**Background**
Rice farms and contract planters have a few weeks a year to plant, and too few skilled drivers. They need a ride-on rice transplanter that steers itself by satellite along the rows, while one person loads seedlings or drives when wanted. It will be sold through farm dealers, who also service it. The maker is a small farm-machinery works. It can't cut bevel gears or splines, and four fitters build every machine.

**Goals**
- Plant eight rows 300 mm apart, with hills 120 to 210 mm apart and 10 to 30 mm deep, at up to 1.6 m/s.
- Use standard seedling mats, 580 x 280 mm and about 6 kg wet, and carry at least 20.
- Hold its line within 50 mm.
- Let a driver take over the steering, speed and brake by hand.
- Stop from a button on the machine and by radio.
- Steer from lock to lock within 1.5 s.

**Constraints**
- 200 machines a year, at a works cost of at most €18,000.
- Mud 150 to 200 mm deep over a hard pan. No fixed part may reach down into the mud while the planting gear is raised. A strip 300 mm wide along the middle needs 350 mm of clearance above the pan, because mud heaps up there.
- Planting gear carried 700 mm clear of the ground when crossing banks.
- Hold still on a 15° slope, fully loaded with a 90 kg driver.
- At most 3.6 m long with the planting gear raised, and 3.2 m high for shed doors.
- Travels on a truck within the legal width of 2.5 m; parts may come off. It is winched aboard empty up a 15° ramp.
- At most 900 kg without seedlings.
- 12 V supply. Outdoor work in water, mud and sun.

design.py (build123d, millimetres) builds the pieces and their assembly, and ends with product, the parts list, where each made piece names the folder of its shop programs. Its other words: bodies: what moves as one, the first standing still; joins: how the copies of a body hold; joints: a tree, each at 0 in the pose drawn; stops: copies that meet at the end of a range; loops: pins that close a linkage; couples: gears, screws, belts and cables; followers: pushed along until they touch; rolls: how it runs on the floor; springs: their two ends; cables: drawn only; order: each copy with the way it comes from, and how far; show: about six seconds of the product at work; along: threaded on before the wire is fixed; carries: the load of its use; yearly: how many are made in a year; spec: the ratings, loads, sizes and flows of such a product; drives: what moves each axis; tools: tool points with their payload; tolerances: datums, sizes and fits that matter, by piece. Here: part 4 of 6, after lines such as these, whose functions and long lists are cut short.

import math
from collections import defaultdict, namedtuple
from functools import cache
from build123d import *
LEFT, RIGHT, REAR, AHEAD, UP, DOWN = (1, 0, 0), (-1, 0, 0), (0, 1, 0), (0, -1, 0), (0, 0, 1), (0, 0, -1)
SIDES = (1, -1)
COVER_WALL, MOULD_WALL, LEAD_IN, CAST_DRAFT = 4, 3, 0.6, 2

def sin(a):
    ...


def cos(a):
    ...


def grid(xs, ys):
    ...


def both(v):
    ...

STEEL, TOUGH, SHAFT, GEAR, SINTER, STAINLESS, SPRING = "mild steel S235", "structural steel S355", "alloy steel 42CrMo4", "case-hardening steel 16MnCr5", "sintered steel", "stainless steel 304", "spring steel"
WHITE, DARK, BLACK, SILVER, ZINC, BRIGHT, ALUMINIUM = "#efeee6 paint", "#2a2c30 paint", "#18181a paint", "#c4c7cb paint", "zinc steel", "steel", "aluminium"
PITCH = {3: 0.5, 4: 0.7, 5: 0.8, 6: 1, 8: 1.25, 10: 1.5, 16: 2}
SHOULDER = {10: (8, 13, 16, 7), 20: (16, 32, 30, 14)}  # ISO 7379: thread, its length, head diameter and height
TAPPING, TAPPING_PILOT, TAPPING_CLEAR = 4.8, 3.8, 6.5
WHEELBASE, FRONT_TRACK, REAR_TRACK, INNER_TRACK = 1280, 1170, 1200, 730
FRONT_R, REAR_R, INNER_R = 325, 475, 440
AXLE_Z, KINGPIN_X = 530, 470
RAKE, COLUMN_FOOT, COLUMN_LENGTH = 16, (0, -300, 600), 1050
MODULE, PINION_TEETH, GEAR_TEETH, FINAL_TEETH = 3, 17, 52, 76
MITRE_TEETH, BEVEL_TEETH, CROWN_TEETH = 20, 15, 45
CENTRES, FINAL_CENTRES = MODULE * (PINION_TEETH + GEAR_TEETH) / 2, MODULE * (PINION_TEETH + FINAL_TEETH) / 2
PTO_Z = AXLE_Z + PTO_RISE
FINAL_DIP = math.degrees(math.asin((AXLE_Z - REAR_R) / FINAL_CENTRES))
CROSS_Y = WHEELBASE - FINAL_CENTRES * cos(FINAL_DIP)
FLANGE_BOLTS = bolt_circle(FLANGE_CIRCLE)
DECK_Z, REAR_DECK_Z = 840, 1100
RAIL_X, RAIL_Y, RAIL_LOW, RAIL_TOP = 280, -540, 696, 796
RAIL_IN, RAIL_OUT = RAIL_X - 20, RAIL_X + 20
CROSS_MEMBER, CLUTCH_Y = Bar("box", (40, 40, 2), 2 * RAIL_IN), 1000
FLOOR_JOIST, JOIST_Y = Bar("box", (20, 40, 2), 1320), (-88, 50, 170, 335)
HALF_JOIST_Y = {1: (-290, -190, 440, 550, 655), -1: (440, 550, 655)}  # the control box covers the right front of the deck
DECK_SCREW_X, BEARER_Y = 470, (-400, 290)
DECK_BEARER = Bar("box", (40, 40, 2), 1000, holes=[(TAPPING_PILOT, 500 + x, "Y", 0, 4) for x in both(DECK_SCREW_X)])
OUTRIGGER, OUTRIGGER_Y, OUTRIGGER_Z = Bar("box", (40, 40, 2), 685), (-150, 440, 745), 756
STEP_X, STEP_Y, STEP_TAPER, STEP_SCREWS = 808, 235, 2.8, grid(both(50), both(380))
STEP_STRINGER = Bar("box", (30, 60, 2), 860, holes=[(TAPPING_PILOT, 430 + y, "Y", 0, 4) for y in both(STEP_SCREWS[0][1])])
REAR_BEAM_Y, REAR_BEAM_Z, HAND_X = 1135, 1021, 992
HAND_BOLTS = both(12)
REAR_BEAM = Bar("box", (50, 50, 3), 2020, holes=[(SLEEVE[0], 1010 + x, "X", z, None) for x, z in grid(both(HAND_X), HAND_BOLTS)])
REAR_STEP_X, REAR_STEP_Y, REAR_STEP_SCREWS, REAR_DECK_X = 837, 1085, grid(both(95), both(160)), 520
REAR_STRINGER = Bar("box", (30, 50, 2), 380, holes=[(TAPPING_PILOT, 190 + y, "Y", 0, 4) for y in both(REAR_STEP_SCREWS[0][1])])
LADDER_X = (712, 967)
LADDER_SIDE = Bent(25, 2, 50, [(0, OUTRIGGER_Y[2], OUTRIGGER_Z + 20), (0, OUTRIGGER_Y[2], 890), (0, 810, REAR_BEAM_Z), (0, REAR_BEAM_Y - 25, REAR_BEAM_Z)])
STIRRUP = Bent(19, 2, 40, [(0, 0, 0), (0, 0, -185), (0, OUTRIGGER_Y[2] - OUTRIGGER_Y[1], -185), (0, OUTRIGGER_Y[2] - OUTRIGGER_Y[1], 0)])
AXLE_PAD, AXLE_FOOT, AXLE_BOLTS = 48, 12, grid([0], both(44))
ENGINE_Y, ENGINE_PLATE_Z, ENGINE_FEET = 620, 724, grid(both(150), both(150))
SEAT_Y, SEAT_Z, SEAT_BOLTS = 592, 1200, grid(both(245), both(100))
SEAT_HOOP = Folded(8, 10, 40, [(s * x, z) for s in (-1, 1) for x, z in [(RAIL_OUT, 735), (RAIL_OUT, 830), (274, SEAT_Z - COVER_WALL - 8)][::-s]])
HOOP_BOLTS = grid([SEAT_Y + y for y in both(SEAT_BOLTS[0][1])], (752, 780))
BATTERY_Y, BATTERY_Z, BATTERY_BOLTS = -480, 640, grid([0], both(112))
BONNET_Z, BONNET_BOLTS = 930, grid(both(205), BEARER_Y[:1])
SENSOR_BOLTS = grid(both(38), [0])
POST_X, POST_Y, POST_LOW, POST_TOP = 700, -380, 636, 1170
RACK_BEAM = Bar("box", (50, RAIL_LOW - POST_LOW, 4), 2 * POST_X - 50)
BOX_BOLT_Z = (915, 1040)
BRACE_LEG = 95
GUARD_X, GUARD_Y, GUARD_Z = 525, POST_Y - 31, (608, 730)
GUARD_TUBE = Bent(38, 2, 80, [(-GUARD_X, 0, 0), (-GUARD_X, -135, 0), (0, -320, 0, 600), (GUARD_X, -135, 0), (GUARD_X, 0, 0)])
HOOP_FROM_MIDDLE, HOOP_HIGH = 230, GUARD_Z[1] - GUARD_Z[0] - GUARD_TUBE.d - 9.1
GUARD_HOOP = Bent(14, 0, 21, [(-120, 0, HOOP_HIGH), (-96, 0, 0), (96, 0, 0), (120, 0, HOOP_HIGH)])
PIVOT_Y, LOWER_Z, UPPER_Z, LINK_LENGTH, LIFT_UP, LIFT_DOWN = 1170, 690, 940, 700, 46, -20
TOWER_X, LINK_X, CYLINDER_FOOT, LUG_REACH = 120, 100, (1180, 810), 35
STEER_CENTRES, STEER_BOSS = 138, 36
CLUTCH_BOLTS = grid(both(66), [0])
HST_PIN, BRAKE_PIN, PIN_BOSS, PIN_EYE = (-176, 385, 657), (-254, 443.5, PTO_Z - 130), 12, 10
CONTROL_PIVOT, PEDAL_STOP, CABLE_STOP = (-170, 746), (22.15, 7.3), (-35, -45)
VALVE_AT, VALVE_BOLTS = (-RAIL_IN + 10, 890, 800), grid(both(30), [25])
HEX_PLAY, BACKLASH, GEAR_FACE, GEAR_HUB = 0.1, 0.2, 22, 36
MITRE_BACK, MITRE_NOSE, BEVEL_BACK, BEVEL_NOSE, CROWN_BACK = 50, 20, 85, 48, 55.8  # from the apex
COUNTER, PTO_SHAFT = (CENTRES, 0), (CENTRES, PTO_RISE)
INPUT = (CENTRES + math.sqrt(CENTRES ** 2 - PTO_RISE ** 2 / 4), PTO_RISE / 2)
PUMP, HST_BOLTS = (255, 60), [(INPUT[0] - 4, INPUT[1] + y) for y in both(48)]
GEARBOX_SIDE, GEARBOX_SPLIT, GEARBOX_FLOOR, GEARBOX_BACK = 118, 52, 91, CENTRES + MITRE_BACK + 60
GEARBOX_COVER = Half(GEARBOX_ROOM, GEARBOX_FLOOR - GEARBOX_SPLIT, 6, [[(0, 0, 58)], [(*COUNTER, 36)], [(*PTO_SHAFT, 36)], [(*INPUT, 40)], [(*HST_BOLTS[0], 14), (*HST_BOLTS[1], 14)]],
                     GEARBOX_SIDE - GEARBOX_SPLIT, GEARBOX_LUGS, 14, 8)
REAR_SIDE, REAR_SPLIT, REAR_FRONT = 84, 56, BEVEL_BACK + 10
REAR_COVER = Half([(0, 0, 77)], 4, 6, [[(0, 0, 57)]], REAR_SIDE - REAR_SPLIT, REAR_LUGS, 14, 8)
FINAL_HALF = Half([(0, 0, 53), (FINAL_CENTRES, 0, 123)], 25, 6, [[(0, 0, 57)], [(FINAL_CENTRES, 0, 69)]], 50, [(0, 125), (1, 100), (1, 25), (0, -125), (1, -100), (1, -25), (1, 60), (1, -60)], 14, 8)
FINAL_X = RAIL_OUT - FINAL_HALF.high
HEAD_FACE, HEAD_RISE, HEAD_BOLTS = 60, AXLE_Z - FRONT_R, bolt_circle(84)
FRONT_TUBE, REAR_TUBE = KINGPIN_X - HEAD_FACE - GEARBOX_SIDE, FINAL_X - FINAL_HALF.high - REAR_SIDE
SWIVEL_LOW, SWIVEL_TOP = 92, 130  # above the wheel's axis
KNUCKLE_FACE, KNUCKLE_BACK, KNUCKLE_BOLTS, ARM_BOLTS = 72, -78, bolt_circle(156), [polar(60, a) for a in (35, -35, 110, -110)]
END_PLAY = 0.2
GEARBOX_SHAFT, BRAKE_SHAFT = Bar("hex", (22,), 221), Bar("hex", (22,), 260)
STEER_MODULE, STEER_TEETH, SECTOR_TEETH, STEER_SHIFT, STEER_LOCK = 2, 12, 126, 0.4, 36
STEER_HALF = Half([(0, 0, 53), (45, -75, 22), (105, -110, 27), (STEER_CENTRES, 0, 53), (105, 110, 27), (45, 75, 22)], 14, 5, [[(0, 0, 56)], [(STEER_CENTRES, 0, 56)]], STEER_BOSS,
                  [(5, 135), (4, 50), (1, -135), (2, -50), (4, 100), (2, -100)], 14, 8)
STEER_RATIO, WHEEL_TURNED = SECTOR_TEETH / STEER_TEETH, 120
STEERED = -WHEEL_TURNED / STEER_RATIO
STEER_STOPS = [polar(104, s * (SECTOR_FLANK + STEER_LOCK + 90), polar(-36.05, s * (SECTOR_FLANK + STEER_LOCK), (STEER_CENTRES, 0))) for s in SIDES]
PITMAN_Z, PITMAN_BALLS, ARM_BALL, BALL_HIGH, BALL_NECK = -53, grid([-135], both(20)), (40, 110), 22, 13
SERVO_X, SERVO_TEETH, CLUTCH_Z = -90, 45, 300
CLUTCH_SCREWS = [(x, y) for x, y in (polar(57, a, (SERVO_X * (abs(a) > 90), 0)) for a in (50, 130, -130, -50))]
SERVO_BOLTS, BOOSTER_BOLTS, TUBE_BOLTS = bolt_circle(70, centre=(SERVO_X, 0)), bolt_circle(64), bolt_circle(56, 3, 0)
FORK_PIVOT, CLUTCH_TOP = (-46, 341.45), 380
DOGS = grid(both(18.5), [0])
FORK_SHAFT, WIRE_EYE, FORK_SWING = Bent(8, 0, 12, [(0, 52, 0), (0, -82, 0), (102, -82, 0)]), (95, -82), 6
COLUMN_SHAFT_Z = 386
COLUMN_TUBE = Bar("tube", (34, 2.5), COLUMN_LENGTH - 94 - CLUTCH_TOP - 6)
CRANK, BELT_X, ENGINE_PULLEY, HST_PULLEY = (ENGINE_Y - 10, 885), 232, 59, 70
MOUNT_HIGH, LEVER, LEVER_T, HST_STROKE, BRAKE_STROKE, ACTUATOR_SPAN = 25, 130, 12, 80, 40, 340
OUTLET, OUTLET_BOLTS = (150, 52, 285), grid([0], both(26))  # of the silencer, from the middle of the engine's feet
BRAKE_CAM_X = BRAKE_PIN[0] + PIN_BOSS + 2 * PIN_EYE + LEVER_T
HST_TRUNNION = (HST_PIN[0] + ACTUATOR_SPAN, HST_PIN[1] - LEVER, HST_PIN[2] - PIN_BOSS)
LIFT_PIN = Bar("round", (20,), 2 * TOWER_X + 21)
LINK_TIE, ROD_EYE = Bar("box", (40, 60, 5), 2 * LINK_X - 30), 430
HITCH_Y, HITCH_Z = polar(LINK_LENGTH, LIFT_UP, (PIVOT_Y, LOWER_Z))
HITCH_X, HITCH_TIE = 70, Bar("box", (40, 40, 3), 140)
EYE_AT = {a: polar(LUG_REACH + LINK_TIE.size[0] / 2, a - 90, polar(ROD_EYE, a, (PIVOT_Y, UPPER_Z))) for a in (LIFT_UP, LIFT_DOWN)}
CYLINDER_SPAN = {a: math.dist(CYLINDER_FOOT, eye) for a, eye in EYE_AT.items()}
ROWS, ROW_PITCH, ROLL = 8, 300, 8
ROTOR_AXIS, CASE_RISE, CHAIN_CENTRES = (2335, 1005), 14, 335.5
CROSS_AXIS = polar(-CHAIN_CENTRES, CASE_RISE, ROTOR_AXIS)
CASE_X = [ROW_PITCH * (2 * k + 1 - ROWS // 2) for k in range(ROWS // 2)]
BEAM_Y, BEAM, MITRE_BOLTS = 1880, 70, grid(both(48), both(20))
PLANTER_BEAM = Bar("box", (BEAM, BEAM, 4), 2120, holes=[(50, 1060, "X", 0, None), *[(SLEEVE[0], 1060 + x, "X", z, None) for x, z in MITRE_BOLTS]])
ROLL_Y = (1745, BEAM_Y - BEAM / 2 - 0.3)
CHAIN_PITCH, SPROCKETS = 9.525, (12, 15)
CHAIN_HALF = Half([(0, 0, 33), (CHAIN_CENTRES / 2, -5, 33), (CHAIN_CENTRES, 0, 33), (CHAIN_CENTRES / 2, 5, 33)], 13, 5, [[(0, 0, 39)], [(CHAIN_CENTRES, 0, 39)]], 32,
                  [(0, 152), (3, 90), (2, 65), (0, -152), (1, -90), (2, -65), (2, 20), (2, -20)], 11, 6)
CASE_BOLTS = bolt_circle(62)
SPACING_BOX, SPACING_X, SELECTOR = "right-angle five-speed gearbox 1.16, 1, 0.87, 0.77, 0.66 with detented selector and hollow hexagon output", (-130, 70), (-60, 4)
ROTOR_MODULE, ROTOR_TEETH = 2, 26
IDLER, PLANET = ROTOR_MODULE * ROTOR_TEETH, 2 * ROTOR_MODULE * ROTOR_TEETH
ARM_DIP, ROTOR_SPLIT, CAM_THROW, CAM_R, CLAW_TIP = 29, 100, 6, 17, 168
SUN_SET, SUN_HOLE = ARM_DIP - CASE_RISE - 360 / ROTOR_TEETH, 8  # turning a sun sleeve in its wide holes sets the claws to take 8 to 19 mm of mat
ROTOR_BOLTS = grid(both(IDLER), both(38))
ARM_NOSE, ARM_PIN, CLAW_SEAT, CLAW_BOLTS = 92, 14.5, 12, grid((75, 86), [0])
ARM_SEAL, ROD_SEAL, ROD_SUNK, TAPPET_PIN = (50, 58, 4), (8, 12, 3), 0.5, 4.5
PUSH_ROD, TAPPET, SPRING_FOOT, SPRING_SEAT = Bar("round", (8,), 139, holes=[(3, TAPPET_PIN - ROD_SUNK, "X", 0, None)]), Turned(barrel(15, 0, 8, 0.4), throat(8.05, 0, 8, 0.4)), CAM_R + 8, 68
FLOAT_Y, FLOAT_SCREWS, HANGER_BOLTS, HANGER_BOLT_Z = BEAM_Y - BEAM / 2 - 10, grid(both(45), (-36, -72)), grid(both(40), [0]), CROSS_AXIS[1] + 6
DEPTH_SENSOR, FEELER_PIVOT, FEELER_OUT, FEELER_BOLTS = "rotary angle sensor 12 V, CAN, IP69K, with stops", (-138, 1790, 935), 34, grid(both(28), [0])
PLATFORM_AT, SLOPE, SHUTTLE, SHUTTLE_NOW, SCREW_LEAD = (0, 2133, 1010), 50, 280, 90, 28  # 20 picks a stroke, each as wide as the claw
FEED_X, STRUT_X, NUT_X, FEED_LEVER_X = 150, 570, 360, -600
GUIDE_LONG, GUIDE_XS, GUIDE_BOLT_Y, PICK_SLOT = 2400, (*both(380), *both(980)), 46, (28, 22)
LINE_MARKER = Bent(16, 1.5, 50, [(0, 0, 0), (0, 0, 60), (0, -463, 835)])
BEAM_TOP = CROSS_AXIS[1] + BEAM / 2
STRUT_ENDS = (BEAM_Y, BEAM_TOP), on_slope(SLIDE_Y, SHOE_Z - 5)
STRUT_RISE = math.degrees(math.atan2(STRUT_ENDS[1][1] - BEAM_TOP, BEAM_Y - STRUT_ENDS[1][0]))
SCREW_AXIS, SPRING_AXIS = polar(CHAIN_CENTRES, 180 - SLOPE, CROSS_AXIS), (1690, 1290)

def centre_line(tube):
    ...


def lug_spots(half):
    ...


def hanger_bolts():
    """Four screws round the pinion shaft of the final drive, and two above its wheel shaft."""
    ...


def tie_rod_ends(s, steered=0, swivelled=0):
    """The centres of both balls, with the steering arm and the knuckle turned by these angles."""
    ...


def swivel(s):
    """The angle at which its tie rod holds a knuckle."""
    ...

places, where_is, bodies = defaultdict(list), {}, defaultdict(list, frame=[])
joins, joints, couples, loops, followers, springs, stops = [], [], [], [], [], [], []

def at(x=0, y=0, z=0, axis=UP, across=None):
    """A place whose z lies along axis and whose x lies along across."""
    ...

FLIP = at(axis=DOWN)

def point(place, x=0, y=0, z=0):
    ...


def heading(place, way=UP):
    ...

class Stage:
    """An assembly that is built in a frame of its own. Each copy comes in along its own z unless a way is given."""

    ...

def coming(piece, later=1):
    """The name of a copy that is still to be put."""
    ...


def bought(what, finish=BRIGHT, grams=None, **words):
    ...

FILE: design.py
def female(d, face, spots, depth):
    """Tapped holes of a bought unit, which run in from a face."""
    return [{"male": False, "d": d, "pitch": PITCH[d], "from": point(face, x, y), "to": point(face, x, y, -depth)} for x, y in spots]


def hub_thread(back):
    return female(6, at(0, -18, back - 5, AHEAD), [(0, 0)], 7)


def cap_screw(d, length):
    return bought(f"ISO4762 M{d}x{length}", ZINC)


def set_screw(d, length):
    return bought(f"ISO4026 M{d}x{length}", ZINC)


def tapping_screw(d, length):
    return bought(f"TAPPING {d}x{length}", ZINC)


def dowel(d, length):
    return bought(f"ISO2338 {d}x{length}")


def spring_pin(d, length):
    return bought(f"spring pin ISO 8752 {d} x {length}", "blackened steel", material=SPRING)


def lock_nut(d):
    return bought(f"ISO7040 M{d}", ZINC)


def shoulder_screw(d, length):
    thread, long = SHOULDER[d][:2]
    return bought(f"shoulder screw ISO 7379 {d} x {length}, 12.9, ground, with thread lock", ZINC, material=SHAFT,
                  threads=[{"male": True, "d": thread, "pitch": PITCH[thread], "from": [0, 0, 0], "to": [0, 0, -long]}])


COVER_SCREW = f"Tapping screw {TAPPING}x16"
NAMED = {1: "left", -1: "right"}
machine = Stage("machine")


def meshed(place, count, mate, mate_count):
    """The place of a gear, turned about its axis into mesh with the gear at mate."""
    a, b = (Vector(heading(p)) for p in (mate, place))
    if abs(a.dot(b)) > 0.5:
        contact = mate.position + (place.position - mate.position) * (mate_count / (count + mate_count))
    else:
        contact = mate.position + a * count + b * mate_count
    seen = [math.degrees(math.atan2(v.Y, v.X)) for v in (Plane(p).to_local_coords(contact) for p in (mate, place))]
    sense = math.copysign(1, a.cross(contact - mate.position).dot(b.cross(contact - place.position)))
    return place * Rot(Z=(seen[1] - (180 + sense * seen[0] * mate_count) / count) % (360 / count))


def geared(follows, drive, ratio, follower, driver, **words):
    couples.append({"follows": follows, "drive": drive, "ratio": ratio, "between": [follower, driver], **words})


def put_spur(stage, piece, place, body, across=22, way=None):
    gear = stage.put(piece, place, way, body)
    stage.put("Set screw M6x8", place * at(0, -across / 2 - 8, (GEAR_FACE + GEAR_HUB) / 2, AHEAD), body=body)
    return gear


def put_bevel(stage, piece, apex, way=None, body=None):
    gear = stage.put(piece, apex, way, body)
    back = {"Mitre gear": MITRE_BACK, "Bevel pinion": BEVEL_BACK, "Crown wheel": CROWN_BACK}[piece]
    stage.put("Set screw M6x8", apex * at(0, -19, back - 5, AHEAD), body=body)
    return gear


def put_end_washer(stage, end, body):
    stage.put("End washer", end, body=body)
    stage.put("Cap screw M8x16", end * at(z=3), body=body)


def close_case(stage, half, place, halves, twins=True):
    """Dowels and screws of a case whose half lies at place; twin halves are screwed from both sides."""
    spots, screw = lug_spots(half), f"Cap screw M{half.screw}x{25 if half.screw > 6 else 20}"
    stage.fix("Dowel 5x20", place * at(z=-10), spots[-2:], press=halves)
    for side in (place, place * FLIP)[:1 + twins]:
        stage.fix(screw, side * at(z=half.lug_high), spots[(len(spots) - 2) // 2 * twins:-2])


def put_carrier(stage, place, shaft, turning, way):
    """A carrier with its two bearings, slid onto a shaft."""
    unit = Stage(coming("Bearing carrier").lower())
    carrier = unit.put("Bearing carrier", place)
    for end in (place * at(z=15, axis=DOWN), place * at(z=65)):
        unit.bearing(22, at(*end.position, heading(end), heading(where_is[shaft], LEFT)), carrier, shaft, turning)
    stage.take(unit, way)


def put_lever(stage, name, pivot):
    stage.put("Control lever", pivot, body=name)
    put_end_washer(stage, pivot * at(z=LEVER_T), name)


def put_actuator(stage, name, pieces, base, pivot, stroke, way):
    """A linear actuator from its pin at base to the lever that turns about pivot."""
    unit = [stage.copy(pieces[0], base, f"{name} actuator"), stage.copy(pieces[1], base, name)]
    stage.step(unit, way)
    eye = at(*point(base, z=ACTUATOR_SPAN), heading(base, LEFT))
    away = math.copysign(1, (eye.position - pivot.position).dot(Vector(heading(pivot))))
    stage.put("Shoulder screw 10x20", base * at(PIN_EYE, 0, 0, RIGHT))
    stage.put("Shoulder screw 10x20", pivot * at(LEVER, 0, LEVER_T * (away > 0), (0, 0, away)), body=f"{name} lever")
    stage.joint(f"{name} lever", pivot, range=[math.degrees(math.asin(1.025 * v / LEVER)) for v in stroke])
    stage.joint(f"{name} actuator", base * at(axis=LEFT), range=[-3, 3])
    stage.joint(name, base, f"{name} actuator", "slide", range=stroke)
    loops.append({"between": [name, f"{name} lever"], "at": point(eye), "axis": heading(eye)})
    return unit


def put_pivot(stage, place, length, body, nut_at, onward=()):
    """A shoulder screw whose shoulder bears at place, and its nut."""
    stage.put(f"Shoulder screw 20x{length}", place, [tuple(heading(place, (0, 0, length + 35))), (0, 30, -10)], body)
    stage.put("Lock nut M16", place * at(z=-nut_at, axis=DOWN), [tuple(heading(place, (0, 0, -25))), *onward], body)


def screw_down_plastic(stage, face, spots):
    stage.fix("Wide washer M6", face, spots)
    stage.fix("Cap screw M6x16", face * at(z=1.6), spots)


def chain_case(stage, place, name, shaft, way):
    """Two like halves round a chain, from the cross shaft to the shaft of that name. Gives the stage in which the case is built."""
    case, far, level = Stage(f"{name} chain case", body="level"), place * at(CHAIN_CENTRES), at(*place.position, LEFT)
    halves = [case.put("Chain case half", place * FLIP)]
    small = case.put("Small sprocket", level, body="cross shaft", press="Cross shaft-1")
    large = case.put("Large sprocket", at(*far.position, LEFT, heading(shaft[1], LEFT)), body=name, press=shaft[0])
    couples.append({"follows": name, "drive": "cross shaft", "ratio": SPROCKETS[0] / SPROCKETS[1], "between": [large, small], "belt": case.put("Chain", place * at(z=-6), "wound")})
    halves.append(case.put("Chain case half", place))
    close_case(case, CHAIN_HALF, place, halves)
    for side, half in zip((FLIP, Location()), halves):
        case.bearing(17, level * side * at(z=18), half, "Cross shaft-1", "cross shaft")
        case.bearing(17, where_is[large] * side * at(z=18), half, shaft[0], name)
    stage.take(case, way)
    for side in (place, place * FLIP):
        stage.fix("Cap screw M6x16", side * at(z=CHAIN_HALF.high + 6), CASE_BOLTS[::2])
    stage.joint(name, far)
    return case


def rotary_case(stage, face, s, rotor, row):
    """face: the outer end of a chain case. Sun, idlers and planets are alike, so that the arms keep their direction."""
    sun_at = face * Rot(Z=s * (180 + ARM_DIP - CASE_RISE))
    middle = sun_at * at(z=ROTOR_SPLIT)
    sleeve = stage.put("Sun sleeve", face * Rot(Z=s * SUN_SET))
    stage.fix("Flange screw M6x16", face * at(z=38), CASE_BOLTS[s < 0::2])
    back = Stage(f"rotary case back {row}", body=rotor)
    inner = back.put("Rotary case back", middle * FLIP)
    back.bearing(6806, middle * FLIP * at(z=9), inner, sleeve, "level")
    back.fix("Dowel 10x32", middle * at(z=-16), grid(both(IDLER), [0]), press=inner)
    stage.take(back, heading(face))
    sun = stage.put("Sun gear", where_is[sleeve] * at(z=ROTOR_SPLIT - 5))
    front = Stage(f"rotary case {row}", body=rotor)
    outer, arms = front.put("Rotary case", middle), []
    for end, letter in zip(SIDES, "ab"):
        idler_body, arm_body, rod_body = (f"{part} {row}{letter}" for part in ("idler", "arm", "push rod"))
        idler_at = meshed(middle * at(end * IDLER, 0, -5), ROTOR_TEETH, where_is[sun], ROTOR_TEETH)
        idler = stage.put("Idler gear", idler_at, body=idler_body)
        planet_at = sun_at * at(end * PLANET, 0, ROTOR_SPLIT - 5)
        arm_at = sun_at * at(end * PLANET, 0, ROW_PITCH / 2)
        front.put("Planet bush", middle * at(end * PLANET, 0, 7), press=outer)
        cam = front.put("Cam sleeve", middle * at(end * PLANET, 0, 35, across=(0, -s * end, 0)), press=outer)  # the rod is back at the mat, and out in the mud
        shaft = front.put("Planet shaft", planet_at, body=arm_body)
        planet = front.put("Planet gear", planet_at, heading(face, DOWN), arm_body, glue=shaft)  # the flat drives; retaining compound holds it endwise
        arm = Stage(arm_body, body=arm_body)
        housing = arm.put("Planting arm", arm_at)
        backward = heading(arm_at, RIGHT)
        spring = arm.put("Push rod spring", arm_at * at(SPRING_FOOT, axis=LEFT), backward)
        pusher = Stage(rod_body, body=rod_body)
        push_rod, tappet = pusher.put("Push rod", arm_at * at(CAM_R + ROD_SUNK, axis=LEFT)), pusher.put("Tappet", arm_at * at(CAM_R, axis=LEFT), backward)
        pusher.put("Spring pin 3x14", where_is[tappet] * at(z=TAPPET_PIN, axis=LEFT), press=[push_rod, tappet])
        arm.take(pusher, backward)
        arm.put("Arm seal", arm_at * at(z=ARM_SEAL[2] - 14, axis=DOWN), press=housing)
        arm.put("Rod seal", arm_at * at(ARM_NOSE - ROD_SEAL[2], axis=LEFT), press=housing)
        arm.put("Arm cap", arm_at * at(-36, axis=LEFT), backward, press=housing)
        claw_at = arm_at * at(0, -s * CLAW_SEAT, 0, (0, -s, 0))
        claws.append(arm.put("Claw", claw_at))
        arm.fix("Cap screw M4x8", claw_at * at(z=2), CLAW_BOLTS)
        arms.append((arm, housing, shaft))
        stage.joint(idler_body, at(*idler_at.position, LEFT), rotor)
        stage.joint(arm_body, at(*arm_at.position, LEFT), rotor)
        stage.joint(rod_body, arm_at * at(ARM_NOSE - 10, axis=LEFT), arm_body, "slide", range=[-CAM_THROW, CAM_THROW])
        geared(idler_body, rotor, 1, idler, sun, planet=True)
        geared(arm_body, rotor, -1, planet, idler, planet=True)
        followers.append({"joint": rod_body, "between": [tappet, cam], "toward": -1})
        springs.append({"copy": spring, "from": [rod_body, point(arm_at, SPRING_FOOT)], "to": [arm_body, point(arm_at, SPRING_SEAT)]})
    stage.take(front, heading(face))
    stage.fix("Cap screw M5x16", middle * at(z=9), ROTOR_BOLTS, body=rotor)
    put_end_washer(stage, middle * at(z=24), rotor)
    for arm, housing, shaft in arms:
        stage.take(arm, heading(face))
        stage.put("Spring pin 5x22", where_is[housing] * at(0, 0, ARM_PIN, (0, s, 0)), body=arm.body, press=[housing, shaft])


# Chassis: MIG-welded in a jig, then painted
chassis = Stage("chassis")
rails = dict(zip(SIDES, chassis.put("Frame rail", [at(s * RAIL_X, RAIL_Y, (RAIL_LOW + RAIL_TOP) / 2, REAR) for s in SIDES], UP)))
cross_member = chassis.put("Cross member", at(-RAIL_IN, CLUTCH_Y, RAIL_TOP - 20, LEFT), UP, weld=rails.values())
engine_plate = chassis.put("Engine plate", at(0, ENGINE_Y, ENGINE_PLATE_Z), weld=rails.values())
chassis.put("Battery tray", at(0, BATTERY_Y, 0, across=AHEAD), DOWN, weld=rails.values())
rack_beam = chassis.put("Rack beam", at(-RACK_BEAM.length / 2, POST_Y, (POST_LOW + RAIL_LOW) / 2, LEFT), DOWN, weld=rails.values())
COLUMN = at(*COLUMN_FOOT, (0, sin(RAKE), cos(RAKE)), (0, cos(RAKE), -sin(RAKE)))
chassis.put("Steering bracket", COLUMN * at(z=STEER_BOSS), REAR, weld=rack_beam)
chassis.put("Clutch bracket", at(0, CLUTCH_Y + 8, PTO_Z, AHEAD), DOWN, weld=cross_member)
chassis.put("Actuator boss", at(*HST_PIN, DOWN), weld=chassis.put("HST bracket", at(0, HST_PIN[1], 0, across=AHEAD), DOWN, weld=rails[-1]))
chassis.put("Actuator boss", at(*BRAKE_PIN, LEFT), weld=chassis.put("Brake bracket", at(-RAIL_IN, *BRAKE_PIN[1:], LEFT), DOWN, weld=rails[-1]))
chassis.put("Cable stop", [at(RAIL_X, -80, RAIL_LOW, AHEAD), at(RAIL_X, 345, RAIL_LOW, LEFT)], DOWN, weld=rails[1])
chassis.put("Valve plate", at(-RAIL_IN, *VALVE_AT[1:], LEFT), UP, weld=rails[-1])
bearers = chassis.put("Deck bearer", [at(-DECK_BEARER.length / 2, y, RAIL_TOP + 20, LEFT, AHEAD) for y in BEARER_Y], UP, weld=rails.values())
chassis.put("Floor joist", [at(-FLOOR_JOIST.length / 2, y, RAIL_TOP + 20, LEFT) for y in JOIST_Y], UP, weld=rails.values())
chassis.put("Tank bracket", at(), weld=bearers[0])
chassis.fix("Bonnet post", at(z=DECK_Z - COVER_WALL), BONNET_BOLTS, weld=bearers[0])
SENSOR_AT = at(-130, BEARER_Y[1] - 70, RAIL_TOP, DOWN)
chassis.put("Sensor plate", SENSOR_AT, weld=bearers[1])
towers = chassis.put("Tower plate", [at(s * (TOWER_X + 5) - 5, PIVOT_Y, LOWER_Z, LEFT) for s in SIDES], REAR, weld=cross_member)
cylinder_beam = chassis.put("Cylinder beam", at(-TOWER_X, CYLINDER_FOOT[0] - LUG_REACH - 30, CYLINDER_FOOT[1], LEFT), REAR, weld=towers)
chassis.put("Cylinder lug", at(15, *CYLINDER_FOOT, LEFT), REAR, weld=cylinder_beam)
chassis.put("Cylinder nut lug", at(-25, *CYLINDER_FOOT, LEFT), REAR, weld=cylinder_beam)
rear_posts = [chassis.put("Rear post", at(s * RAIL_X, REAR_BEAM_Y, RAIL_TOP), weld=rails[s]) for s in SIDES]
rear_beam = chassis.put("Rear beam", at(-REAR_BEAM.length / 2, REAR_BEAM_Y, REAR_BEAM_Z, LEFT), UP, weld=rear_posts + towers)
chassis.fix("Post sleeve", at(0, REAR_BEAM_Y - 25, REAR_BEAM_Z, REAR), grid(both(HAND_X), HAND_BOLTS), weld=rear_beam)
STRINGER_X = [x + side for x in (*both(REAR_STEP_X), *both(REAR_DECK_X)) for side in both(REAR_STEP_SCREWS[0][0])]
chassis.put("Rear stringer", [at(x, REAR_STEP_Y - REAR_STRINGER.length / 2, REAR_BEAM_Z + 50, REAR) for x in STRINGER_X], UP, weld=rear_beam)
STEP_AT = {s: at(s * STEP_X, STEP_Y, DECK_Z) * Rot(Z=-s * STEP_TAPER) for s in SIDES}
rack_posts, guard_plates = {}, []

for s in SIDES:
    out = (s, 0, 0)
    chassis.put("Rail sleeve", [at(s * RAIL_IN, y, z, out) for y, z in HOOP_BOLTS], weld=rails[s])
    chassis.put("Half joist", [at(s * RAIL_IN, y, RAIL_TOP + 20, out) for y in HALF_JOIST_Y[s]], UP, weld=rails[s])
    chassis.put("Tower stub", at(s * (TOWER_X + 10), REAR_BEAM_Y, RAIL_TOP - 40, out), REAR, weld=[rails[s], towers[s < 0]])
    post = chassis.put("Axle post", at(s * RAIL_X, 0, RAIL_LOW, DOWN), weld=rails[s])
    chassis.put("Axle foot", at(s * RAIL_X, 0, AXLE_Z + AXLE_PAD), DOWN, weld=post)
    chassis.put("Axle hanger", at(s * (RAIL_OUT + 4) - 4, CROSS_Y, AXLE_Z, LEFT), out, weld=rails[s])
    outriggers = [chassis.put("Outrigger" if y > 0 else "Front outrigger", at(s * RAIL_OUT, y, OUTRIGGER_Z, out), weld=rails[s]) for y in OUTRIGGER_Y]
    chassis.put("Step stringer", [STEP_AT[s] * at(x, -STEP_STRINGER.length / 2, -30 - COVER_WALL, REAR) for x in both(STEP_SCREWS[0][0])], UP, weld=outriggers[:2])
    stirrup = chassis.put("Stirrup", at(s * LADDER_X[1], OUTRIGGER_Y[1], OUTRIGGER_Z - 20), DOWN, weld=outriggers[1:])
    chassis.put("Stirrup tread", where_is[stirrup] * at(0, STIRRUP.path[2][1] / 2, STIRRUP.path[2][2] + STIRRUP.d / 2), weld=stirrup)
    chassis.put("Pivot pad", at(s * RAIL_IN, *CONTROL_PIVOT, (-s, 0, 0)), weld=rails[s])
    ladder = chassis.put("Ladder side", [at(s * x) for x in LADDER_X], weld=[outriggers[2], rear_beam])
    chassis.put("Ladder rung", [at(s * (LADDER_X[0] + LADDER_SIDE.d / 2), p.Y, p.Z, out) for p in (Wire(centre_line(LADDER_SIDE)) @ f for f in (0.2, 0.32, 0.44))], (0, -1, 1), weld=ladder)
    rack_posts[s] = chassis.put("Rack post", at(s * POST_X, POST_Y, POST_LOW), out, weld=rack_beam)
    chassis.put("Post sleeve", [at(s * POST_X, POST_Y + 25, z, AHEAD) for z in BOX_BOLT_Z], weld=rack_posts[s])
    chassis.put("Post brace", at(s * (POST_X - 25 - BRACE_LEG), POST_Y, RAIL_LOW, (s, 0, 1), (s, 0, -1)), AHEAD, weld=[rack_beam, rack_posts[s]])
    chassis.put("Post cap", at(s * POST_X, POST_Y, POST_TOP), weld=rack_posts[s])
    chassis.put("Post housing", at(s * POST_X, POST_Y, POST_TOP - 55, out, UP), weld=rack_posts[s])
    guard_plates.append(chassis.put("Guard plate", at(s * GUARD_X, POST_Y - 25, GUARD_Z[0], AHEAD), weld=rack_beam))
guards = chassis.put("Guard tube", [at(0, GUARD_Y, z) for z in GUARD_Z], AHEAD, weld=guard_plates)
guard_line = Wire(centre_line(GUARD_TUBE))
for s in SIDES:
    near, spot, far = (guard_line @ (0.5 + s * (HOOP_FROM_MIDDLE + k * GUARD_HOOP.path[-1][0]) / guard_line.length) for k in (-1, 0, 1))
    along, middle = tuple(far - near), (near + far) / 2
    chassis.put("Guard hoop", at(middle.X, GUARD_Y + middle.Y, GUARD_Z[0] + (GUARD_TUBE.d + GUARD_HOOP.d) / 2, across=along), AHEAD, weld=guards)
    chassis.put("Tow eye", at(spot.X, GUARD_Y + spot.Y, GUARD_Z[0] - GUARD_TUBE.d / 2, across=along) * at(0, 3, 0, AHEAD), DOWN, weld=guards[0])
MARKER_AT = at(0, GUARD_Y + (guard_line @ 0.5).Y, GUARD_Z[1] + GUARD_TUBE.d / 2)
chassis.put("Marker socket", MARKER_AT, weld=guards[1])
machine.take(chassis, UP)
machine.put("Attitude sensor", SENSOR_AT * at(z=6))
machine.fix("Cap screw M6x12", SENSOR_AT * at(z=12), SENSOR_BOLTS)

# Gearbox
SIDEWAYS = at(0, 0, AXLE_Z, LEFT)
SPUR_RATIO, BEVEL_RATIO, FINAL_RATIO = GEAR_TEETH / PINION_TEETH, CROWN_TEETH / BEVEL_TEETH, FINAL_TEETH / PINION_TEETH
counter_at = meshed(SIDEWAYS * at(*COUNTER), PINION_TEETH, SIDEWAYS, GEAR_TEETH)
input_at = meshed(SIDEWAYS * at(*INPUT), PINION_TEETH, counter_at, GEAR_TEETH)
pto_at = meshed(SIDEWAYS * at(*PTO_SHAFT), GEAR_TEETH, input_at, PINION_TEETH)
train = Stage("drive train")
gearbox_case = train.put("Gearbox case", SIDEWAYS * at(z=GEARBOX_SPLIT, axis=DOWN))
differential = Stage("differential", body="front axle")
cartridge = differential.put("Differential", SIDEWAYS)
axle_gear = put_spur(differential, "Axle gear", SIDEWAYS * at(z=-88), None, 38, RIGHT)
train.take(differential, LEFT)
shaft_of, mitre_of, gear_of = {}, {}, {}
for name, place, piece, bar in (("countershaft", counter_at, "Gearbox shaft", GEARBOX_SHAFT), ("brake shaft", pto_at, "Brake shaft", BRAKE_SHAFT)):
    cluster = Stage(name, body=name)
    shaft_of[name] = cluster.put(piece, place * at(z=GEARBOX_SIDE - 7 + END_PLAY - bar.length))
    mitre_of[name] = put_bevel(cluster, "Mitre gear", place * FLIP)
    gear_of[name] = put_spur(cluster, "Reduction gear", place * at(z=52), None)
    cluster.put("Gear spacer", place * at(z=52 + GEAR_HUB))
    if name == "countershaft":
        counter_pinion = put_spur(cluster, "Pinion", place * at(z=-88), None, way=RIGHT)
    train.take(cluster, LEFT)
    train.joint(name, place)
gearbox_cover = train.put("Gearbox cover", SIDEWAYS * at(z=GEARBOX_SPLIT))
close_case(train, GEARBOX_COVER, where_is[gearbox_cover], [gearbox_case, gearbox_cover], twins=False)
for name, place in (("countershaft", counter_at), ("brake shaft", pto_at)):
    for side, half in ((place, gearbox_cover), (place * FLIP, gearbox_case)):
        train.bearing(22, side * at(z=GEARBOX_SIDE - 22), half, shaft_of[name], name)
    put_end_washer(train, place * at(z=GEARBOX_SIDE - 7 + END_PLAY), name)
    train.put("Deep sealing cap", place * at(z=GEARBOX_SIDE - 7), press=gearbox_cover)
train.put("Sealing cap", counter_at * FLIP * at(z=GEARBOX_SIDE - 7), press=gearbox_case)
BRAKE_AT, BRAKE_PIVOT = SIDEWAYS * at(*PTO_SHAFT, -GEARBOX_SIDE, DOWN), at(BRAKE_CAM_X, CENTRES, PTO_Z, RIGHT, DOWN)
train.step([train.copy("Brake", BRAKE_AT), train.copy("Brake cam", BRAKE_PIVOT, "brake lever")], RIGHT)
train.fix("Cap screw M8x25", BRAKE_AT * at(z=10), FLANGE_BOLTS)
hst = Stage("HST")
HST_PIVOT = at(*HST_TRUNNION, across=REAR)
hst.step([hst.copy("HST", SIDEWAYS), hst.copy("HST output shaft", input_at, "HST output"), hst.copy("HST input pulley", SIDEWAYS * at(*PUMP), "HST input"), hst.copy("HST trunnion", HST_PIVOT, "speed lever")], LEFT)
input_pinion = put_spur(hst, "Pinion", input_at * at(z=52), "HST output", way=RIGHT)
train.take(hst, LEFT)
train.fix("Cap screw M10x110", SIDEWAYS * at(z=210), HST_BOLTS)
put_lever(train, "speed lever", HST_PIVOT)
put_lever(train, "brake lever", BRAKE_PIVOT)
for name, place in (("front axle", SIDEWAYS), ("HST output", input_at), ("HST input", SIDEWAYS * at(*PUMP))):
    train.joint(name, place)

# Propeller shaft and planting shaft
out_at = {}
for name, source, place, z, piece in (("propeller shaft", "countershaft", counter_at, AXLE_Z, "Propeller shaft"), ("planting shaft", "brake shaft", pto_at, PTO_Z, "Planting shaft")):
    apex = at(0, CENTRES, z, REAR)
    out_at[name] = meshed(apex, MITRE_TEETH, place * FLIP, MITRE_TEETH)
    output = Stage(name, body=name)
    shaft_of[name] = output.put(piece, out_at[name] * at(z=MITRE_NOSE))
    put_carrier(output, apex * at(z=MITRE_BACK), shaft_of[name], name, AHEAD)
    mitre_of[name] = put_bevel(output, "Mitre gear", out_at[name], AHEAD)
    if z == AXLE_Z:
        put_carrier(output, at(0, CROSS_Y - BEVEL_BACK - 80, z, REAR), shaft_of[name], name, REAR)
        rear_pinion = put_bevel(output, "Bevel pinion", out_at[name] * at(z=CROSS_Y - CENTRES, axis=DOWN), REAR)
    train.take(output, REAR)
    train.fix("Cap screw M8x20", at(0, GEARBOX_BACK + 10, z, REAR), FLANGE_BOLTS)
    train.joint(name, apex)

REAR_AXLE = at(0, CROSS_Y, AXLE_Z, LEFT)
cross_at = meshed(REAR_AXLE, CROWN_TEETH, where_is[rear_pinion], BEVEL_TEETH)
rear = Stage("rear axle")
rear_crown = rear.put("Rear differential", cross_at, body="rear axle")
rear_halves = [rear.put("Rear axle case", REAR_AXLE * at(z=REAR_SPLIT, axis=DOWN)), rear.put("Rear axle cover", REAR_AXLE * at(z=REAR_SPLIT))]
close_case(rear, REAR_COVER, where_is[rear_halves[1]], rear_halves, twins=False)
rear.joint("rear axle", REAR_AXLE)
final_pinion, final_gear, wheel_shaft = {}, {}, {}
for s, side in zip(SIDES, (Location(), FLIP)):
    out, wheel = (s, 0, 0), f"{NAMED[s]} rear wheel"
    root = REAR_AXLE * Rot(Z=-FINAL_DIP) * side * at(z=REAR_SIDE)
    middle = REAR_AXLE * Rot(Z=-FINAL_DIP) * side * at(z=FINAL_X)
    half_shaft = rear.put("Rear half shaft", cross_at * side * at(z=10), body="rear axle", press=rear_crown)
    rear.put("Crown spacer", cross_at * side * at(z=CROWN_BACK), body="rear axle")
    trumpet = Stage(f"{NAMED[s]} rear axle tube")
    trumpet.bearing(22, cross_at * side * at(z=REAR_SIDE + 10, axis=DOWN), trumpet.put("Rear axle tube", root), half_shaft, "rear axle")
    rear.take(trumpet, out)
    rear.fix("Cap screw M8x25", root * at(z=10), FLANGE_BOLTS)
    final = Stage(f"{NAMED[s]} inner final case")
    inner = final.put("Final drive half", middle * FLIP)
    final.bearing(22, cross_at * side * at(z=FINAL_X - 29.5, axis=DOWN), inner, half_shaft, "rear axle")
    rear.take(final, out)
    rear.fix("Cap screw M8x25", middle * FLIP * at(z=FINAL_HALF.high + 10), FLANGE_BOLTS)
    final_pinion[s] = put_spur(rear, "Pinion", cross_at * side * at(z=FINAL_X - 18), "rear axle")
    hub_at = meshed(middle * at(FINAL_CENTRES), FINAL_TEETH, where_is[final_pinion[s]], PINION_TEETH)
    wheel_shaft[wheel] = rear.put("Rear wheel shaft", hub_at * at(z=-FINAL_HALF.high), body=wheel)
    final_gear[s] = put_spur(rear, "Final gear", hub_at * at(z=-18), wheel, 38)
    outer = rear.put("Final drive half", middle)
    close_case(rear, FINAL_HALF, middle, [inner, outer])
    rear.bearing(22, cross_at * side * at(z=FINAL_X + 29.5), outer, half_shaft, "rear axle")
    for face, half in ((hub_at, outer), (hub_at * FLIP, inner)):
        rear.bearing(38, face * at(z=FINAL_HALF.high - 19), half, wheel_shaft[wheel], wheel)
    rear.put("Axle washer", hub_at * FLIP * at(z=FINAL_HALF.high), body=wheel)
    rear.put("Cap screw M10x20", hub_at * FLIP * at(z=FINAL_HALF.high + 5), body=wheel)
    rear.put("Wheel spacer", hub_at * at(z=FINAL_HALF.high), body=wheel)
    rear.joint(wheel, at(s * FINAL_X, WHEELBASE, REAR_R, LEFT), **({"after": {"lift": 0, "level": 0}} if s > 0 else {}))
train.take(rear, REAR)
train.fix("Cap screw M8x25", at(0, CROSS_Y - REAR_FRONT - 10, AXLE_Z, AHEAD), FLANGE_BOLTS)
geared("rear axle", "left rear wheel", -FINAL_RATIO, final_pinion[1], final_gear[1])
geared("right rear wheel", "rear axle", -1 / FINAL_RATIO, final_gear[-1], final_pinion[-1])
geared("propeller shaft", "rear axle", BEVEL_RATIO, rear_pinion, rear_crown)
geared("countershaft", "propeller shaft", 1, mitre_of["countershaft"], mitre_of["propeller shaft"])
geared("HST output", "countershaft", -SPUR_RATIO, input_pinion, gear_of["countershaft"])
geared("brake shaft", "HST output", -1 / SPUR_RATIO, gear_of["brake shaft"], input_pinion)
geared("planting shaft", "brake shaft", 1, mitre_of["planting shaft"], mitre_of["brake shaft"])
geared("front axle", "countershaft", -1 / SPUR_RATIO, axle_gear, counter_pinion)

# Front axle: half shaft, mitre pair, shaft in the kingpin, bevel pair, wheel
for s, side in zip(SIDES, (Location(), FLIP)):
    out, knuckle_body, upright, wheel = (s, 0, 0), f"{NAMED[s]} kingpin", f"{NAMED[s]} kingpin shaft", f"{NAMED[s]} front wheel"
    root, head_at, knuckle_at = at(s * GEARBOX_SIDE, 0, AXLE_Z, out, (0, s, 0)), at(s * KINGPIN_X, 0, AXLE_Z, across=out), at(s * KINGPIN_X, 0, FRONT_R, across=out) * Rot(Z=swivel(s))
    stub = heading(knuckle_at, LEFT)
    axle = Stage(f"{NAMED[s]} front axle")
    tube = axle.put("Front axle tube", root)
    half_shaft = axle.put("Half shaft", root * at(z=10 - GEARBOX_SIDE), body="front axle", press=cartridge)
    for end in (root * at(z=10, axis=DOWN), root * at(z=FRONT_TUBE - 10)):
        axle.bearing(22, end, tube, half_shaft, "front axle")
    axle.put("Mitre spacer", root * at(z=FRONT_TUBE + 5), body="front axle")
    axle_mitre = put_bevel(axle, "Mitre gear", root * at(z=KINGPIN_X - GEARBOX_SIDE, axis=DOWN), out, "front axle")
    train.take(axle, out)
    train.fix("Cap screw M8x25", root * at(z=10), FLANGE_BOLTS)
    upright_at = meshed(head_at, MITRE_TEETH, where_is[axle_mitre], MITRE_TEETH)
    kingpin = Stage(f"{NAMED[s]} kingpin head")
    head = kingpin.put("Kingpin head", head_at)
    kingpin.put("Knuckle arm", at(s * KINGPIN_X, 0, FRONT_R + SWIVEL_TOP + 5 - 5 * s, (0, 0, s), stub), DOWN, knuckle_body)
    kingpin.bearing(6913, knuckle_at * at(z=SWIVEL_TOP - 13), coming("Knuckle"), head, "frame", DOWN, knuckle_body)
    kingpin.put("Swivel spacer", knuckle_at * at(z=SWIVEL_LOW + 13), DOWN, knuckle_body)
    kingpin.bearing(6913, knuckle_at * at(z=SWIVEL_LOW), coming("Knuckle"), head, "frame", DOWN, knuckle_body)
    kingpin.put("Circlip", knuckle_at * at(z=SWIVEL_LOW - 2.5), DOWN, snap=head)
    train.take(kingpin, out)
    train.fix("Cap screw M8x25", root * at(z=FRONT_TUBE - 10, axis=DOWN), FLANGE_BOLTS)
    spindle = Stage(upright, body=upright)
    shaft = spindle.put("Kingpin shaft", upright_at * at(z=BEVEL_NOSE - HEAD_RISE))
    top_mitre = put_bevel(spindle, "Mitre gear", upright_at)
    train.take(spindle, UP)
    cap = train.put("Kingpin cap", head_at)
    train.fix("Cap screw M6x20", head_at * at(z=68), HEAD_BOLTS)
    train.bearing(22, upright_at * at(z=54), cap, shaft, upright)
    put_end_washer(train, head_at * at(z=69 + END_PLAY), upright)
    train.put("Deep sealing cap", head_at * at(z=69), press=cap)
    train.bearing(22, upright_at * at(z=BEVEL_BACK - HEAD_RISE), head, shaft, upright, DOWN)
    pinion = put_bevel(train, "Bevel pinion", upright_at * at(z=-HEAD_RISE), DOWN, upright)
    face = knuckle_at * at(axis=LEFT)
    crown_at = meshed(face * FLIP, CROWN_TEETH, where_is[pinion], BEVEL_TEETH)
    hub_case = Stage(f"{NAMED[s]} knuckle", body=knuckle_body)
    knuckle = hub_case.put("Knuckle", knuckle_at)
    stub_axle = Stage(f"{NAMED[s]} stub axle", body=wheel)
    wheel_shaft[wheel] = stub_axle.put("Front wheel shaft", crown_at * FLIP * at(z=KNUCKLE_BACK + 7))
    crown = put_bevel(stub_axle, "Crown wheel", crown_at)
    hub_case.take(stub_axle, stub)
    cover = hub_case.put("Knuckle cover", face)
    hub_case.fix("Cap screw M6x20", face * at(z=80), KNUCKLE_BOLTS)
    hub_case.bearing(22, crown_at * FLIP * at(z=65), cover, wheel_shaft[wheel], wheel)
    hub_case.bearing(22, crown_at * at(z=-KNUCKLE_BACK - 22), knuckle, wheel_shaft[wheel], wheel)
    put_end_washer(hub_case, crown_at * at(z=-KNUCKLE_BACK - 7), wheel)
    hub_case.put("Deep sealing cap", crown_at * at(z=-KNUCKLE_BACK - 7), press=knuckle)
    train.take(hub_case, DOWN)
    train.fix("Cap screw M8x25", knuckle_at * at(z=SWIVEL_TOP + 10), ARM_BOLTS, body=knuckle_body)
    train.joint(knuckle_body, head_at, range=[round(a - swivel(s)) for a in (-46, 46)])
    train.joint(upright, head_at)
    train.joint(wheel, knuckle_at * at(axis=out), knuckle_body)
    geared(upright, "front axle", s, top_mitre, axle_mitre)
    followers.append({"joint": wheel, "between": [crown, pinion], "pushed": True})
machine.take(train, DOWN)
for s, side in zip(SIDES, (Location(), FLIP)):
    machine.fix("Cap screw M10x30", at(s * RAIL_X, 0, AXLE_Z + AXLE_PAD + AXLE_FOOT), AXLE_BOLTS, way=[(0, 0, 33), (s * 60, 0, 0)])
    machine.fix("Cap screw M8x25", REAR_AXLE * side * at(z=RAIL_OUT + 8), [(y, s * z) for y, z in hanger_bolts()])
CLUTCH_AT = at(0, CLUTCH_Y + 8, PTO_Z, REAR)
planting_clutch = [machine.copy("Planting clutch", CLUTCH_AT), machine.copy("Clutch output shaft", CLUTCH_AT, "planting shaft", press=shaft_of["planting shaft"])]
machine.step(planting_clutch, REAR)
machine.fix("Cap screw M8x16", CLUTCH_AT * at(z=8), CLUTCH_BOLTS)
speed_actuator = put_actuator(machine, "speed", ("Linear actuator", "Actuator rod"), at(*HST_PIN[:2], HST_PIN[2] - PIN_BOSS - PIN_EYE, LEFT, UP), HST_PIVOT,
                              [-HST_STROKE / 2, HST_STROKE / 2], [(0, 0, -50), (400, 0, 0)])
brake_actuator = put_actuator(machine, "brake", ("Brake actuator", "Brake actuator rod"), at(BRAKE_PIN[0] + PIN_BOSS + PIN_EYE, *BRAKE_PIN[1:], AHEAD, RIGHT), BRAKE_PIVOT,
                              [0, BRAKE_STROKE], [(0, 0, -50)])

# Engine
ENGINE_AT = at(0, ENGINE_Y, ENGINE_PLATE_Z + 6)
machine.fix("Engine mount", ENGINE_AT, ENGINE_FEET)
machine.fix("Cap screw M8x16", ENGINE_AT * at(z=-6, axis=DOWN), ENGINE_FEET)
engine = [machine.copy("Engine", ENGINE_AT * at(z=MOUNT_HIGH)), machine.copy("Crankshaft pulley", at(0, *CRANK, LEFT), "engine")]
machine.step(engine, UP)
machine.fix("Cap screw M8x20", ENGINE_AT * at(z=MOUNT_HIGH + 10), ENGINE_FEET)
exhaust = Stage("tail pipe", ENGINE_AT * at(z=MOUNT_HIGH) * at(*OUTLET))
exhaust.put("Tail pipe", at(y=6), REAR, weld=exhaust.put("Tail pipe flange", at(axis=REAR)))
machine.take(exhaust, [(0, 15, 0), (0, 0, 500)])
machine.fix("Cap screw M8x16", exhaust.frame * at(y=6, axis=REAR), OUTLET_BOLTS)
machine.joint("engine", at(BELT_X, *CRANK, LEFT))
couples.append({"follows": "HST input", "drive": "engine", "between": ["HST input pulley-1", engine[1]], "belt": machine.put("Drive belt", at(BELT_X, axis=LEFT), "wound")})
for y in both(SEAT_BOLTS[0][1]):
    machine.put("Seat hoop", at(0, SEAT_Y + y, 0, across=AHEAD))
for s in SIDES:
    machine.put("Cap screw M8x60", [at(s * (RAIL_OUT + SEAT_HOOP.t), y, z, (s, 0, 0)) for y, z in HOOP_BOLTS])
    for y, z in HOOP_BOLTS:
        under_belt = s > 0 and y < SEAT_Y
        machine.put("Lock nut M8", at(s * RAIL_IN, y, z, (-s, 0, 0)), None if under_belt else [(-s * 25, 0, 0), (0, 0, 60)])

# Steering gear and tie rods
OUTPUT_AT = at(STEER_CENTRES) * Rot(Z=STEERED)
SECTOR_AT = OUTPUT_AT * at(across=RIGHT)
steer_at = meshed(at(), STEER_TEETH, at(STEER_CENTRES, across=RIGHT), SECTOR_TEETH)
gear = Stage("steering gear", COLUMN)
steering_shaft = gear.put("Steering shaft", SECTOR_AT * at(z=PITMAN_Z), body="steering output")
sector = gear.put("Steering sector", SECTOR_AT * at(z=-8), body="steering output")
steering_halves = []
for side in (Location(), FLIP):
    gear.put("Sector spacer", side * at(STEER_CENTRES, 0, 8), body="steering output")
    steering_halves.append(gear.put("Steering case half", side))
    gear.bearing(22, OUTPUT_AT * side * at(z=STEER_BOSS - 15), steering_halves[-1], steering_shaft, "steering output")
close_case(gear, STEER_HALF, at(), steering_halves)
gear.put("Sealing cap", FLIP * at(z=STEER_BOSS - 7), press=steering_halves[1])
gear.put("Steering arm", OUTPUT_AT * at(z=PITMAN_Z), DOWN, "steering output")
put_end_washer(gear, at(STEER_CENTRES, 0, PITMAN_Z, DOWN), "steering output")
gear.put("Magnet screw", at(STEER_CENTRES, 0, STEER_BOSS), body="steering output")
gear.fix("Spring pin 12x40", at(), STEER_STOPS, press=steering_halves)  # the sector meets them at full lock
machine.take(gear, heading(COLUMN, DOWN))
for s in SIDES:
    inner, outer = tie_rod_ends(s, STEERED, swivel(s))
    name, along = f"{NAMED[s]} tie rod", (outer - inner).normalized()
    link = Stage(name, body=name)
    link.put("Tie rod", at(*(inner + along * 30), tuple(along), tuple(along.cross(Vector(UP)))))
    ends = (inner, along, Vector(heading(COLUMN, DOWN)), "steering output"), (outer, -along, Vector(UP), f"{NAMED[s]} kingpin")
    for ball, way, pin, body in ends:
        link.step([link.copy("Rod end", at(*ball, tuple(way), tuple(pin - way * pin.dot(way)))), link.copy("Rod end ball", at(*ball, tuple(pin), LEFT), body)], tuple(-way))
    machine.take(link, [(0, -70, 10), (0, 0, -150)])
    for ball, _, pin, body in ends:
        machine.put("Cap screw M10x45", at(*(ball + pin * BALL_NECK), tuple(pin), LEFT), body=body)
    machine.joint(name, at(*inner, tuple(along), tuple(along.cross(Vector(UP)))), "steering output", "ball", range={"tilt": [-50, 50], "lean": [-50, 50], "turn": [-12, 12]})
    loops.append({"between": [name, f"{NAMED[s]} kingpin"], "type": "ball", "at": list(outer), "axis": list(UP)})

# Booster, servo and dog clutch
column = Stage("steering column", COLUMN)
booster = [column.copy("Steering booster", at()), column.copy("Booster shaft", at(), "steering")]
column.step(booster, UP)
steering_pinion = column.put("Steering pinion", steer_at, DOWN, "steering")
column.put("Spring pin 6x30", steer_at * at(0, 0, 26, REAR), body="steering", press=[booster[1], steering_pinion])
column.put("Clutch base", at(z=CLUTCH_Z))
column.fix("Cap screw M6x16", at(z=CLUTCH_Z + 4), BOOSTER_BOLTS)
servo_at = meshed(at(SERVO_X, 0, CLUTCH_Z), SERVO_TEETH, at(z=CLUTCH_Z), SERVO_TEETH)
servo = [column.copy("Steering servo", at(SERVO_X, 0, CLUTCH_Z)), column.copy("Servo shaft", servo_at, "servo")]
column.step(servo, DOWN)
column.fix("Cap screw M5x16", at(z=CLUTCH_Z + 4), SERVO_BOLTS)
driving_gear = column.put("Servo gear", servo_at * at(z=11), body="servo")
column.put("Spring pin 6x30", servo_at * at(0, 0, 27, REAR), body="servo", press=[servo[1], driving_gear])
dog_gear = column.put("Dog gear", at(z=CLUTCH_Z + 11), body="dog gear")
FORK_AT = at(FORK_PIVOT[0], 0, FORK_PIVOT[1])
lid = Stage("clutch cover", COLUMN)
sleeve = lid.put("Dog sleeve", at(), body="dog sleeve")
dogs = lid.fix("Dowel 6x10", at(z=327, axis=DOWN), DOGS, body="dog sleeve", press=sleeve)
fork = lid.put("Clutch fork", FORK_AT * at(z=-7.5), RIGHT, "clutch lever")
lid.put("Clutch cover", at(z=CLUTCH_Z + 10))
lid.put("Clutch lever", FORK_AT, AHEAD, "clutch lever")
lid.put("Set screw M5x6", FORK_AT * at(-10, axis=RIGHT), body="clutch lever")
column.take(lid, UP)
column.fix("Cap screw M6x25", at(z=CLUTCH_Z + 26), CLUTCH_SCREWS)
springs.append({"copy": column.put("Clutch spring", at(z=354), body="steering"), "from": ["dog sleeve", point(COLUMN, z=354)], "to": ["steering", point(COLUMN, z=COLUMN_SHAFT_Z)]})
column_shaft = column.put("Column shaft", at(z=COLUMN_SHAFT_Z), body="steering")
column.put("Spring pin 6x24", at(0, 0, COLUMN_SHAFT_Z + 12, REAR), body="steering", press=[booster[1], column_shaft])
jacket = Stage("column jacket", COLUMN)
jacket_tube = jacket.put("Column tube", at(z=CLUTCH_TOP + 6), weld=jacket.put("Column flange", at(z=CLUTCH_TOP)))
jacket.put("Column bush", at(z=CLUTCH_TOP + 6 + COLUMN_TUBE.length), press=jacket_tube)
column.take(jacket, UP)
column.fix("Cap screw M6x16", at(z=CLUTCH_TOP + 6), TUBE_BOLTS)
machine.take(column, [tuple(heading(COLUMN, (0, 0, 58))), (0, 60, 0), (190, 0, 0), (0, 0, 400)])
for x, y in FLANGE_BOLTS:
    bolt_at = COLUMN * at(x, y, STEER_BOSS + 16)
    machine.put("Cap screw M8x30", bolt_at, [tuple(heading(COLUMN, (0, 0, 33))), (math.copysign(100, bolt_at.position.X), 0, 0)])
machine.put("Angle sensor", COLUMN * at(STEER_CENTRES, 0, STEER_BOSS + 8), [tuple(heading(COLUMN, (0, 0, 20))), (170, 0, 0), (0, -40, 20), (0, 0, 400)])
machine.fix("Cap screw M8x25", COLUMN * at(STEER_CENTRES, 0, STEER_BOSS + 12), FLANGE_BOLTS)
column.joint("steering", at(), range=[-STEER_LOCK * STEER_RATIO - WHEEL_TURNED, STEER_LOCK * STEER_RATIO - WHEEL_TURNED])
column.joint("steering output", at(STEER_CENTRES))
column.joint("servo", at(SERVO_X, 0, CLUTCH_Z))
column.joint("clutch lever", FORK_AT * at(axis=AHEAD), range=[0, FORK_SWING])
column.joint("dog gear", at(z=CLUTCH_Z + 16))
column.joint("dog sleeve", at(z=330), "steering", "slide", range=[-0.1, 6])
followers.append({"joint": "dog sleeve", "between": [sleeve, fork], "toward": -1})
geared("steering output", "steering", -1 / STEER_RATIO, sector, steering_pinion)
geared("dog gear", "steering", 1, dog_gear, dogs[0])
geared("servo", "dog gear", -1, driving_gear, dog_gear)
# Lift links, hitch and cylinder
machine.put("Lift valve", at(*VALVE_AT, LEFT), UP)
machine.fix("Cap screw M8x50", at(*VALVE_AT, LEFT) * at(z=40), VALVE_BOLTS)
UPHILL, LIFT_RANGE = (0, cos(LIFT_UP), sin(LIFT_UP)), [LIFT_DOWN - LIFT_UP, 0]
EYE = EYE_AT[LIFT_UP]
RAM_AT = at(0, *CYLINDER_FOOT, (0, EYE[0] - CYLINDER_FOOT[0], EYE[1] - CYLINDER_FOOT[1]))
ram = [machine.copy("Lift cylinder", RAM_AT, "cylinder"), machine.copy("Cylinder rod", RAM_AT, "ram")]
machine.step(ram, REAR)
put_pivot(machine, at(-15, *CYLINDER_FOOT, LEFT), 40, "frame", 10)
for name, z in (("lower links", LOWER_Z), ("lift", UPPER_Z)):
    pair = Stage(name, at(0, PIVOT_Y, z, UPHILL), name)
    links = []
    for s in SIDES:
        links.append(pair.put("Lift link", at(s * LINK_X, 0, -25)))
        pair.put("Link bush", [at(s * LINK_X, 0, along, LEFT) for along in (0, LINK_LENGTH)], (s, 0, 0), weld=links[-1])
    tie = pair.put("Link tie", at(-LINK_TIE.length / 2, 0, ROD_EYE, LEFT), AHEAD, weld=links)
    if name == "lift":
        pair.put("Cylinder lug", at(15, LUG_REACH + 20, ROD_EYE, LEFT), REAR, weld=tie)
        pair.put("Cylinder nut lug", at(-25, LUG_REACH + 20, ROD_EYE, LEFT), REAR, weld=tie)
    machine.take(pair, UPHILL)
    machine.joint(name, at(0, PIVOT_Y, z, LEFT), range=LIFT_RANGE)
machine.put("Lift pin", at(-LIFT_PIN.length / 2, PIVOT_Y, UPPER_Z, LEFT))
for s in SIDES:
    put_end_washer(machine, at(s * LIFT_PIN.length / 2, PIVOT_Y, UPPER_Z, (s, 0, 0)), "frame")
    put_pivot(machine, at(s * TOWER_X, PIVOT_Y, LOWER_Z, (-s, 0, 0)), 40, "frame", 10)
put_pivot(machine, at(-15, *EYE, LEFT), 40, "lift", 10)
machine.joint("cylinder", at(0, *CYLINDER_FOOT, LEFT), range=[-62, 1])
machine.joint("ram", RAM_AT, "cylinder", "slide", range=[CYLINDER_SPAN[LIFT_DOWN] - CYLINDER_SPAN[LIFT_UP], 0])
ROLL_AT = at(0, ROLL_Y[0], CROSS_AXIS[1], REAR)
hitch = Stage("hitch", body="hitch")
hitch_plates = hitch.put("Hitch plate", [at(s * (HITCH_X + 5) - 5, HITCH_Y, HITCH_Z, LEFT) for s in SIDES])
hitch.put("Hitch tie", at(-HITCH_X, HITCH_Y + 10, HITCH_Z + 150, LEFT), AHEAD, weld=hitch_plates)
saddles = hitch.put("Hitch saddle", [at(0, y, CROSS_AXIS[1], AHEAD) for y in (ROLL_Y[0] + 22, ROLL_Y[1] - 22)], DOWN, weld=hitch_plates)
roll_housing = hitch.put("Roll housing", ROLL_AT, DOWN, weld=saddles)
for end in (ROLL_AT * at(z=4, axis=DOWN), ROLL_AT * at(z=ROLL_Y[1] - ROLL_Y[0] - 4)):
    hitch.put("Roll bush", end, press=roll_housing)
for s, side in zip(SIDES, hitch_plates):
    hitch.put("Spring tab", at(s * (HITCH_X + 10), SPRING_AXIS[0], SPRING_AXIS[1] - 2.5, across=(s, 0, 0)), (s, 0, 0), weld=side)
machine.joint("hitch", at(0, HITCH_Y, HITCH_Z + UPPER_Z - LOWER_Z, LEFT), "lift", range=[0, -LIFT_RANGE[0]])
loops.append({"between": ["lower links", "hitch"], "at": [0, HITCH_Y, HITCH_Z], "axis": list(LEFT)})
loops.append({"between": ["ram", "lift"], "at": [0, *EYE], "axis": list(LEFT)})

# Planting unit: welded beam, drive, floats and guide rail
PLATFORM = at(*PLATFORM_AT, (0, sin(SLOPE), cos(SLOPE)), RIGHT)
planter = Stage("planting unit", body="level")
beam = planter.put("Planter beam", at(-PLANTER_BEAM.length / 2, BEAM_Y, CROSS_AXIS[1], LEFT))
planter.put("Trunnion", at(0, BEAM_Y + BEAM / 2, CROSS_AXIS[1], AHEAD), weld=beam)
for piece, xs in (("Case cheek", CASE_X), ("Feed cheek", [FEED_X])):
    planter.put(piece, [at(x + s * (CHAIN_HALF.high + 3) - 3, *CROSS_AXIS, LEFT) for x, s in grid(xs, SIDES)], REAR, weld=beam)
planter.put("Guide bracket", [at(x) for x in GUIDE_XS], weld=beam)
planter.fix("Beam sleeve", at(0, BEAM_Y + BEAM / 2, CROSS_AXIS[1], AHEAD), MITRE_BOLTS, weld=beam)
for x in both(1030):
    line_marker, end = planter.put("Line marker", at(x, BEAM_Y, BEAM_TOP), weld=beam), centre_line(LINE_MARKER)[-1]
    planter.put("Tube plug 16", where_is[line_marker] * at(*(end @ 1), tuple(end % 1), LEFT), press=line_marker)
FEELER_AT = at(*FEELER_PIVOT, LEFT)
planter.put("Float plate", [at(x, BEAM_Y - BEAM / 2, HANGER_BOLT_Z, AHEAD) for x in CASE_X], weld=beam)
planter.put("Depth sensor tab", FEELER_AT * at(z=-6), AHEAD, weld=beam)
for s in SIDES:
    strut = planter.put("Platform strut", at(s * STRUT_X, *STRUT_ENDS[0], (0, -cos(STRUT_RISE), sin(STRUT_RISE)), (0, -sin(STRUT_RISE), -cos(STRUT_RISE))), weld=beam)
    planter.put("Shoe bracket", at(s * STRUT_X), weld=strut)
    side = planter.put("Strut plate", at(s * (STRUT_X - 18) - 3, *SCREW_AXIS, LEFT), (-s, 0, 0), weld=strut)
    planter.put("Spring tab", at(s * (STRUT_X - 21), SPRING_AXIS[0], SPRING_AXIS[1] - 2.5, across=(-s, 0, 0)), UP, weld=side)
CROSS_AT = at(0, *CROSS_AXIS, LEFT)
mitre_box = [planter.copy("Mitre box", at(0, *CROSS_AXIS)), planter.copy("Mitre box input", at(0, *CROSS_AXIS, AHEAD), "planting"), planter.copy("Mitre box output", CROSS_AT, "cross shaft", press="Cross shaft-1")]
SELECTOR_AT = at(0, *CROSS_AXIS) * at(SELECTOR[0], 42, SELECTOR[1], REAR, UP)
selector = planter.copy("Spacing selector", SELECTOR_AT, "hill spacing")
planter.step([*mitre_box, selector], REAR)
planter.joint("hill spacing", SELECTOR_AT, range=[-25, 75], holds_by=[mitre_box[0], selector])
planter.fix("Cap screw M8x85", at(0, BEAM_Y - BEAM / 2, CROSS_AXIS[1], AHEAD), MITRE_BOLTS)
planter.joint("level", ROLL_AT, "hitch", range=[-ROLL, ROLL])
planter.joint("planting", ROLL_AT)
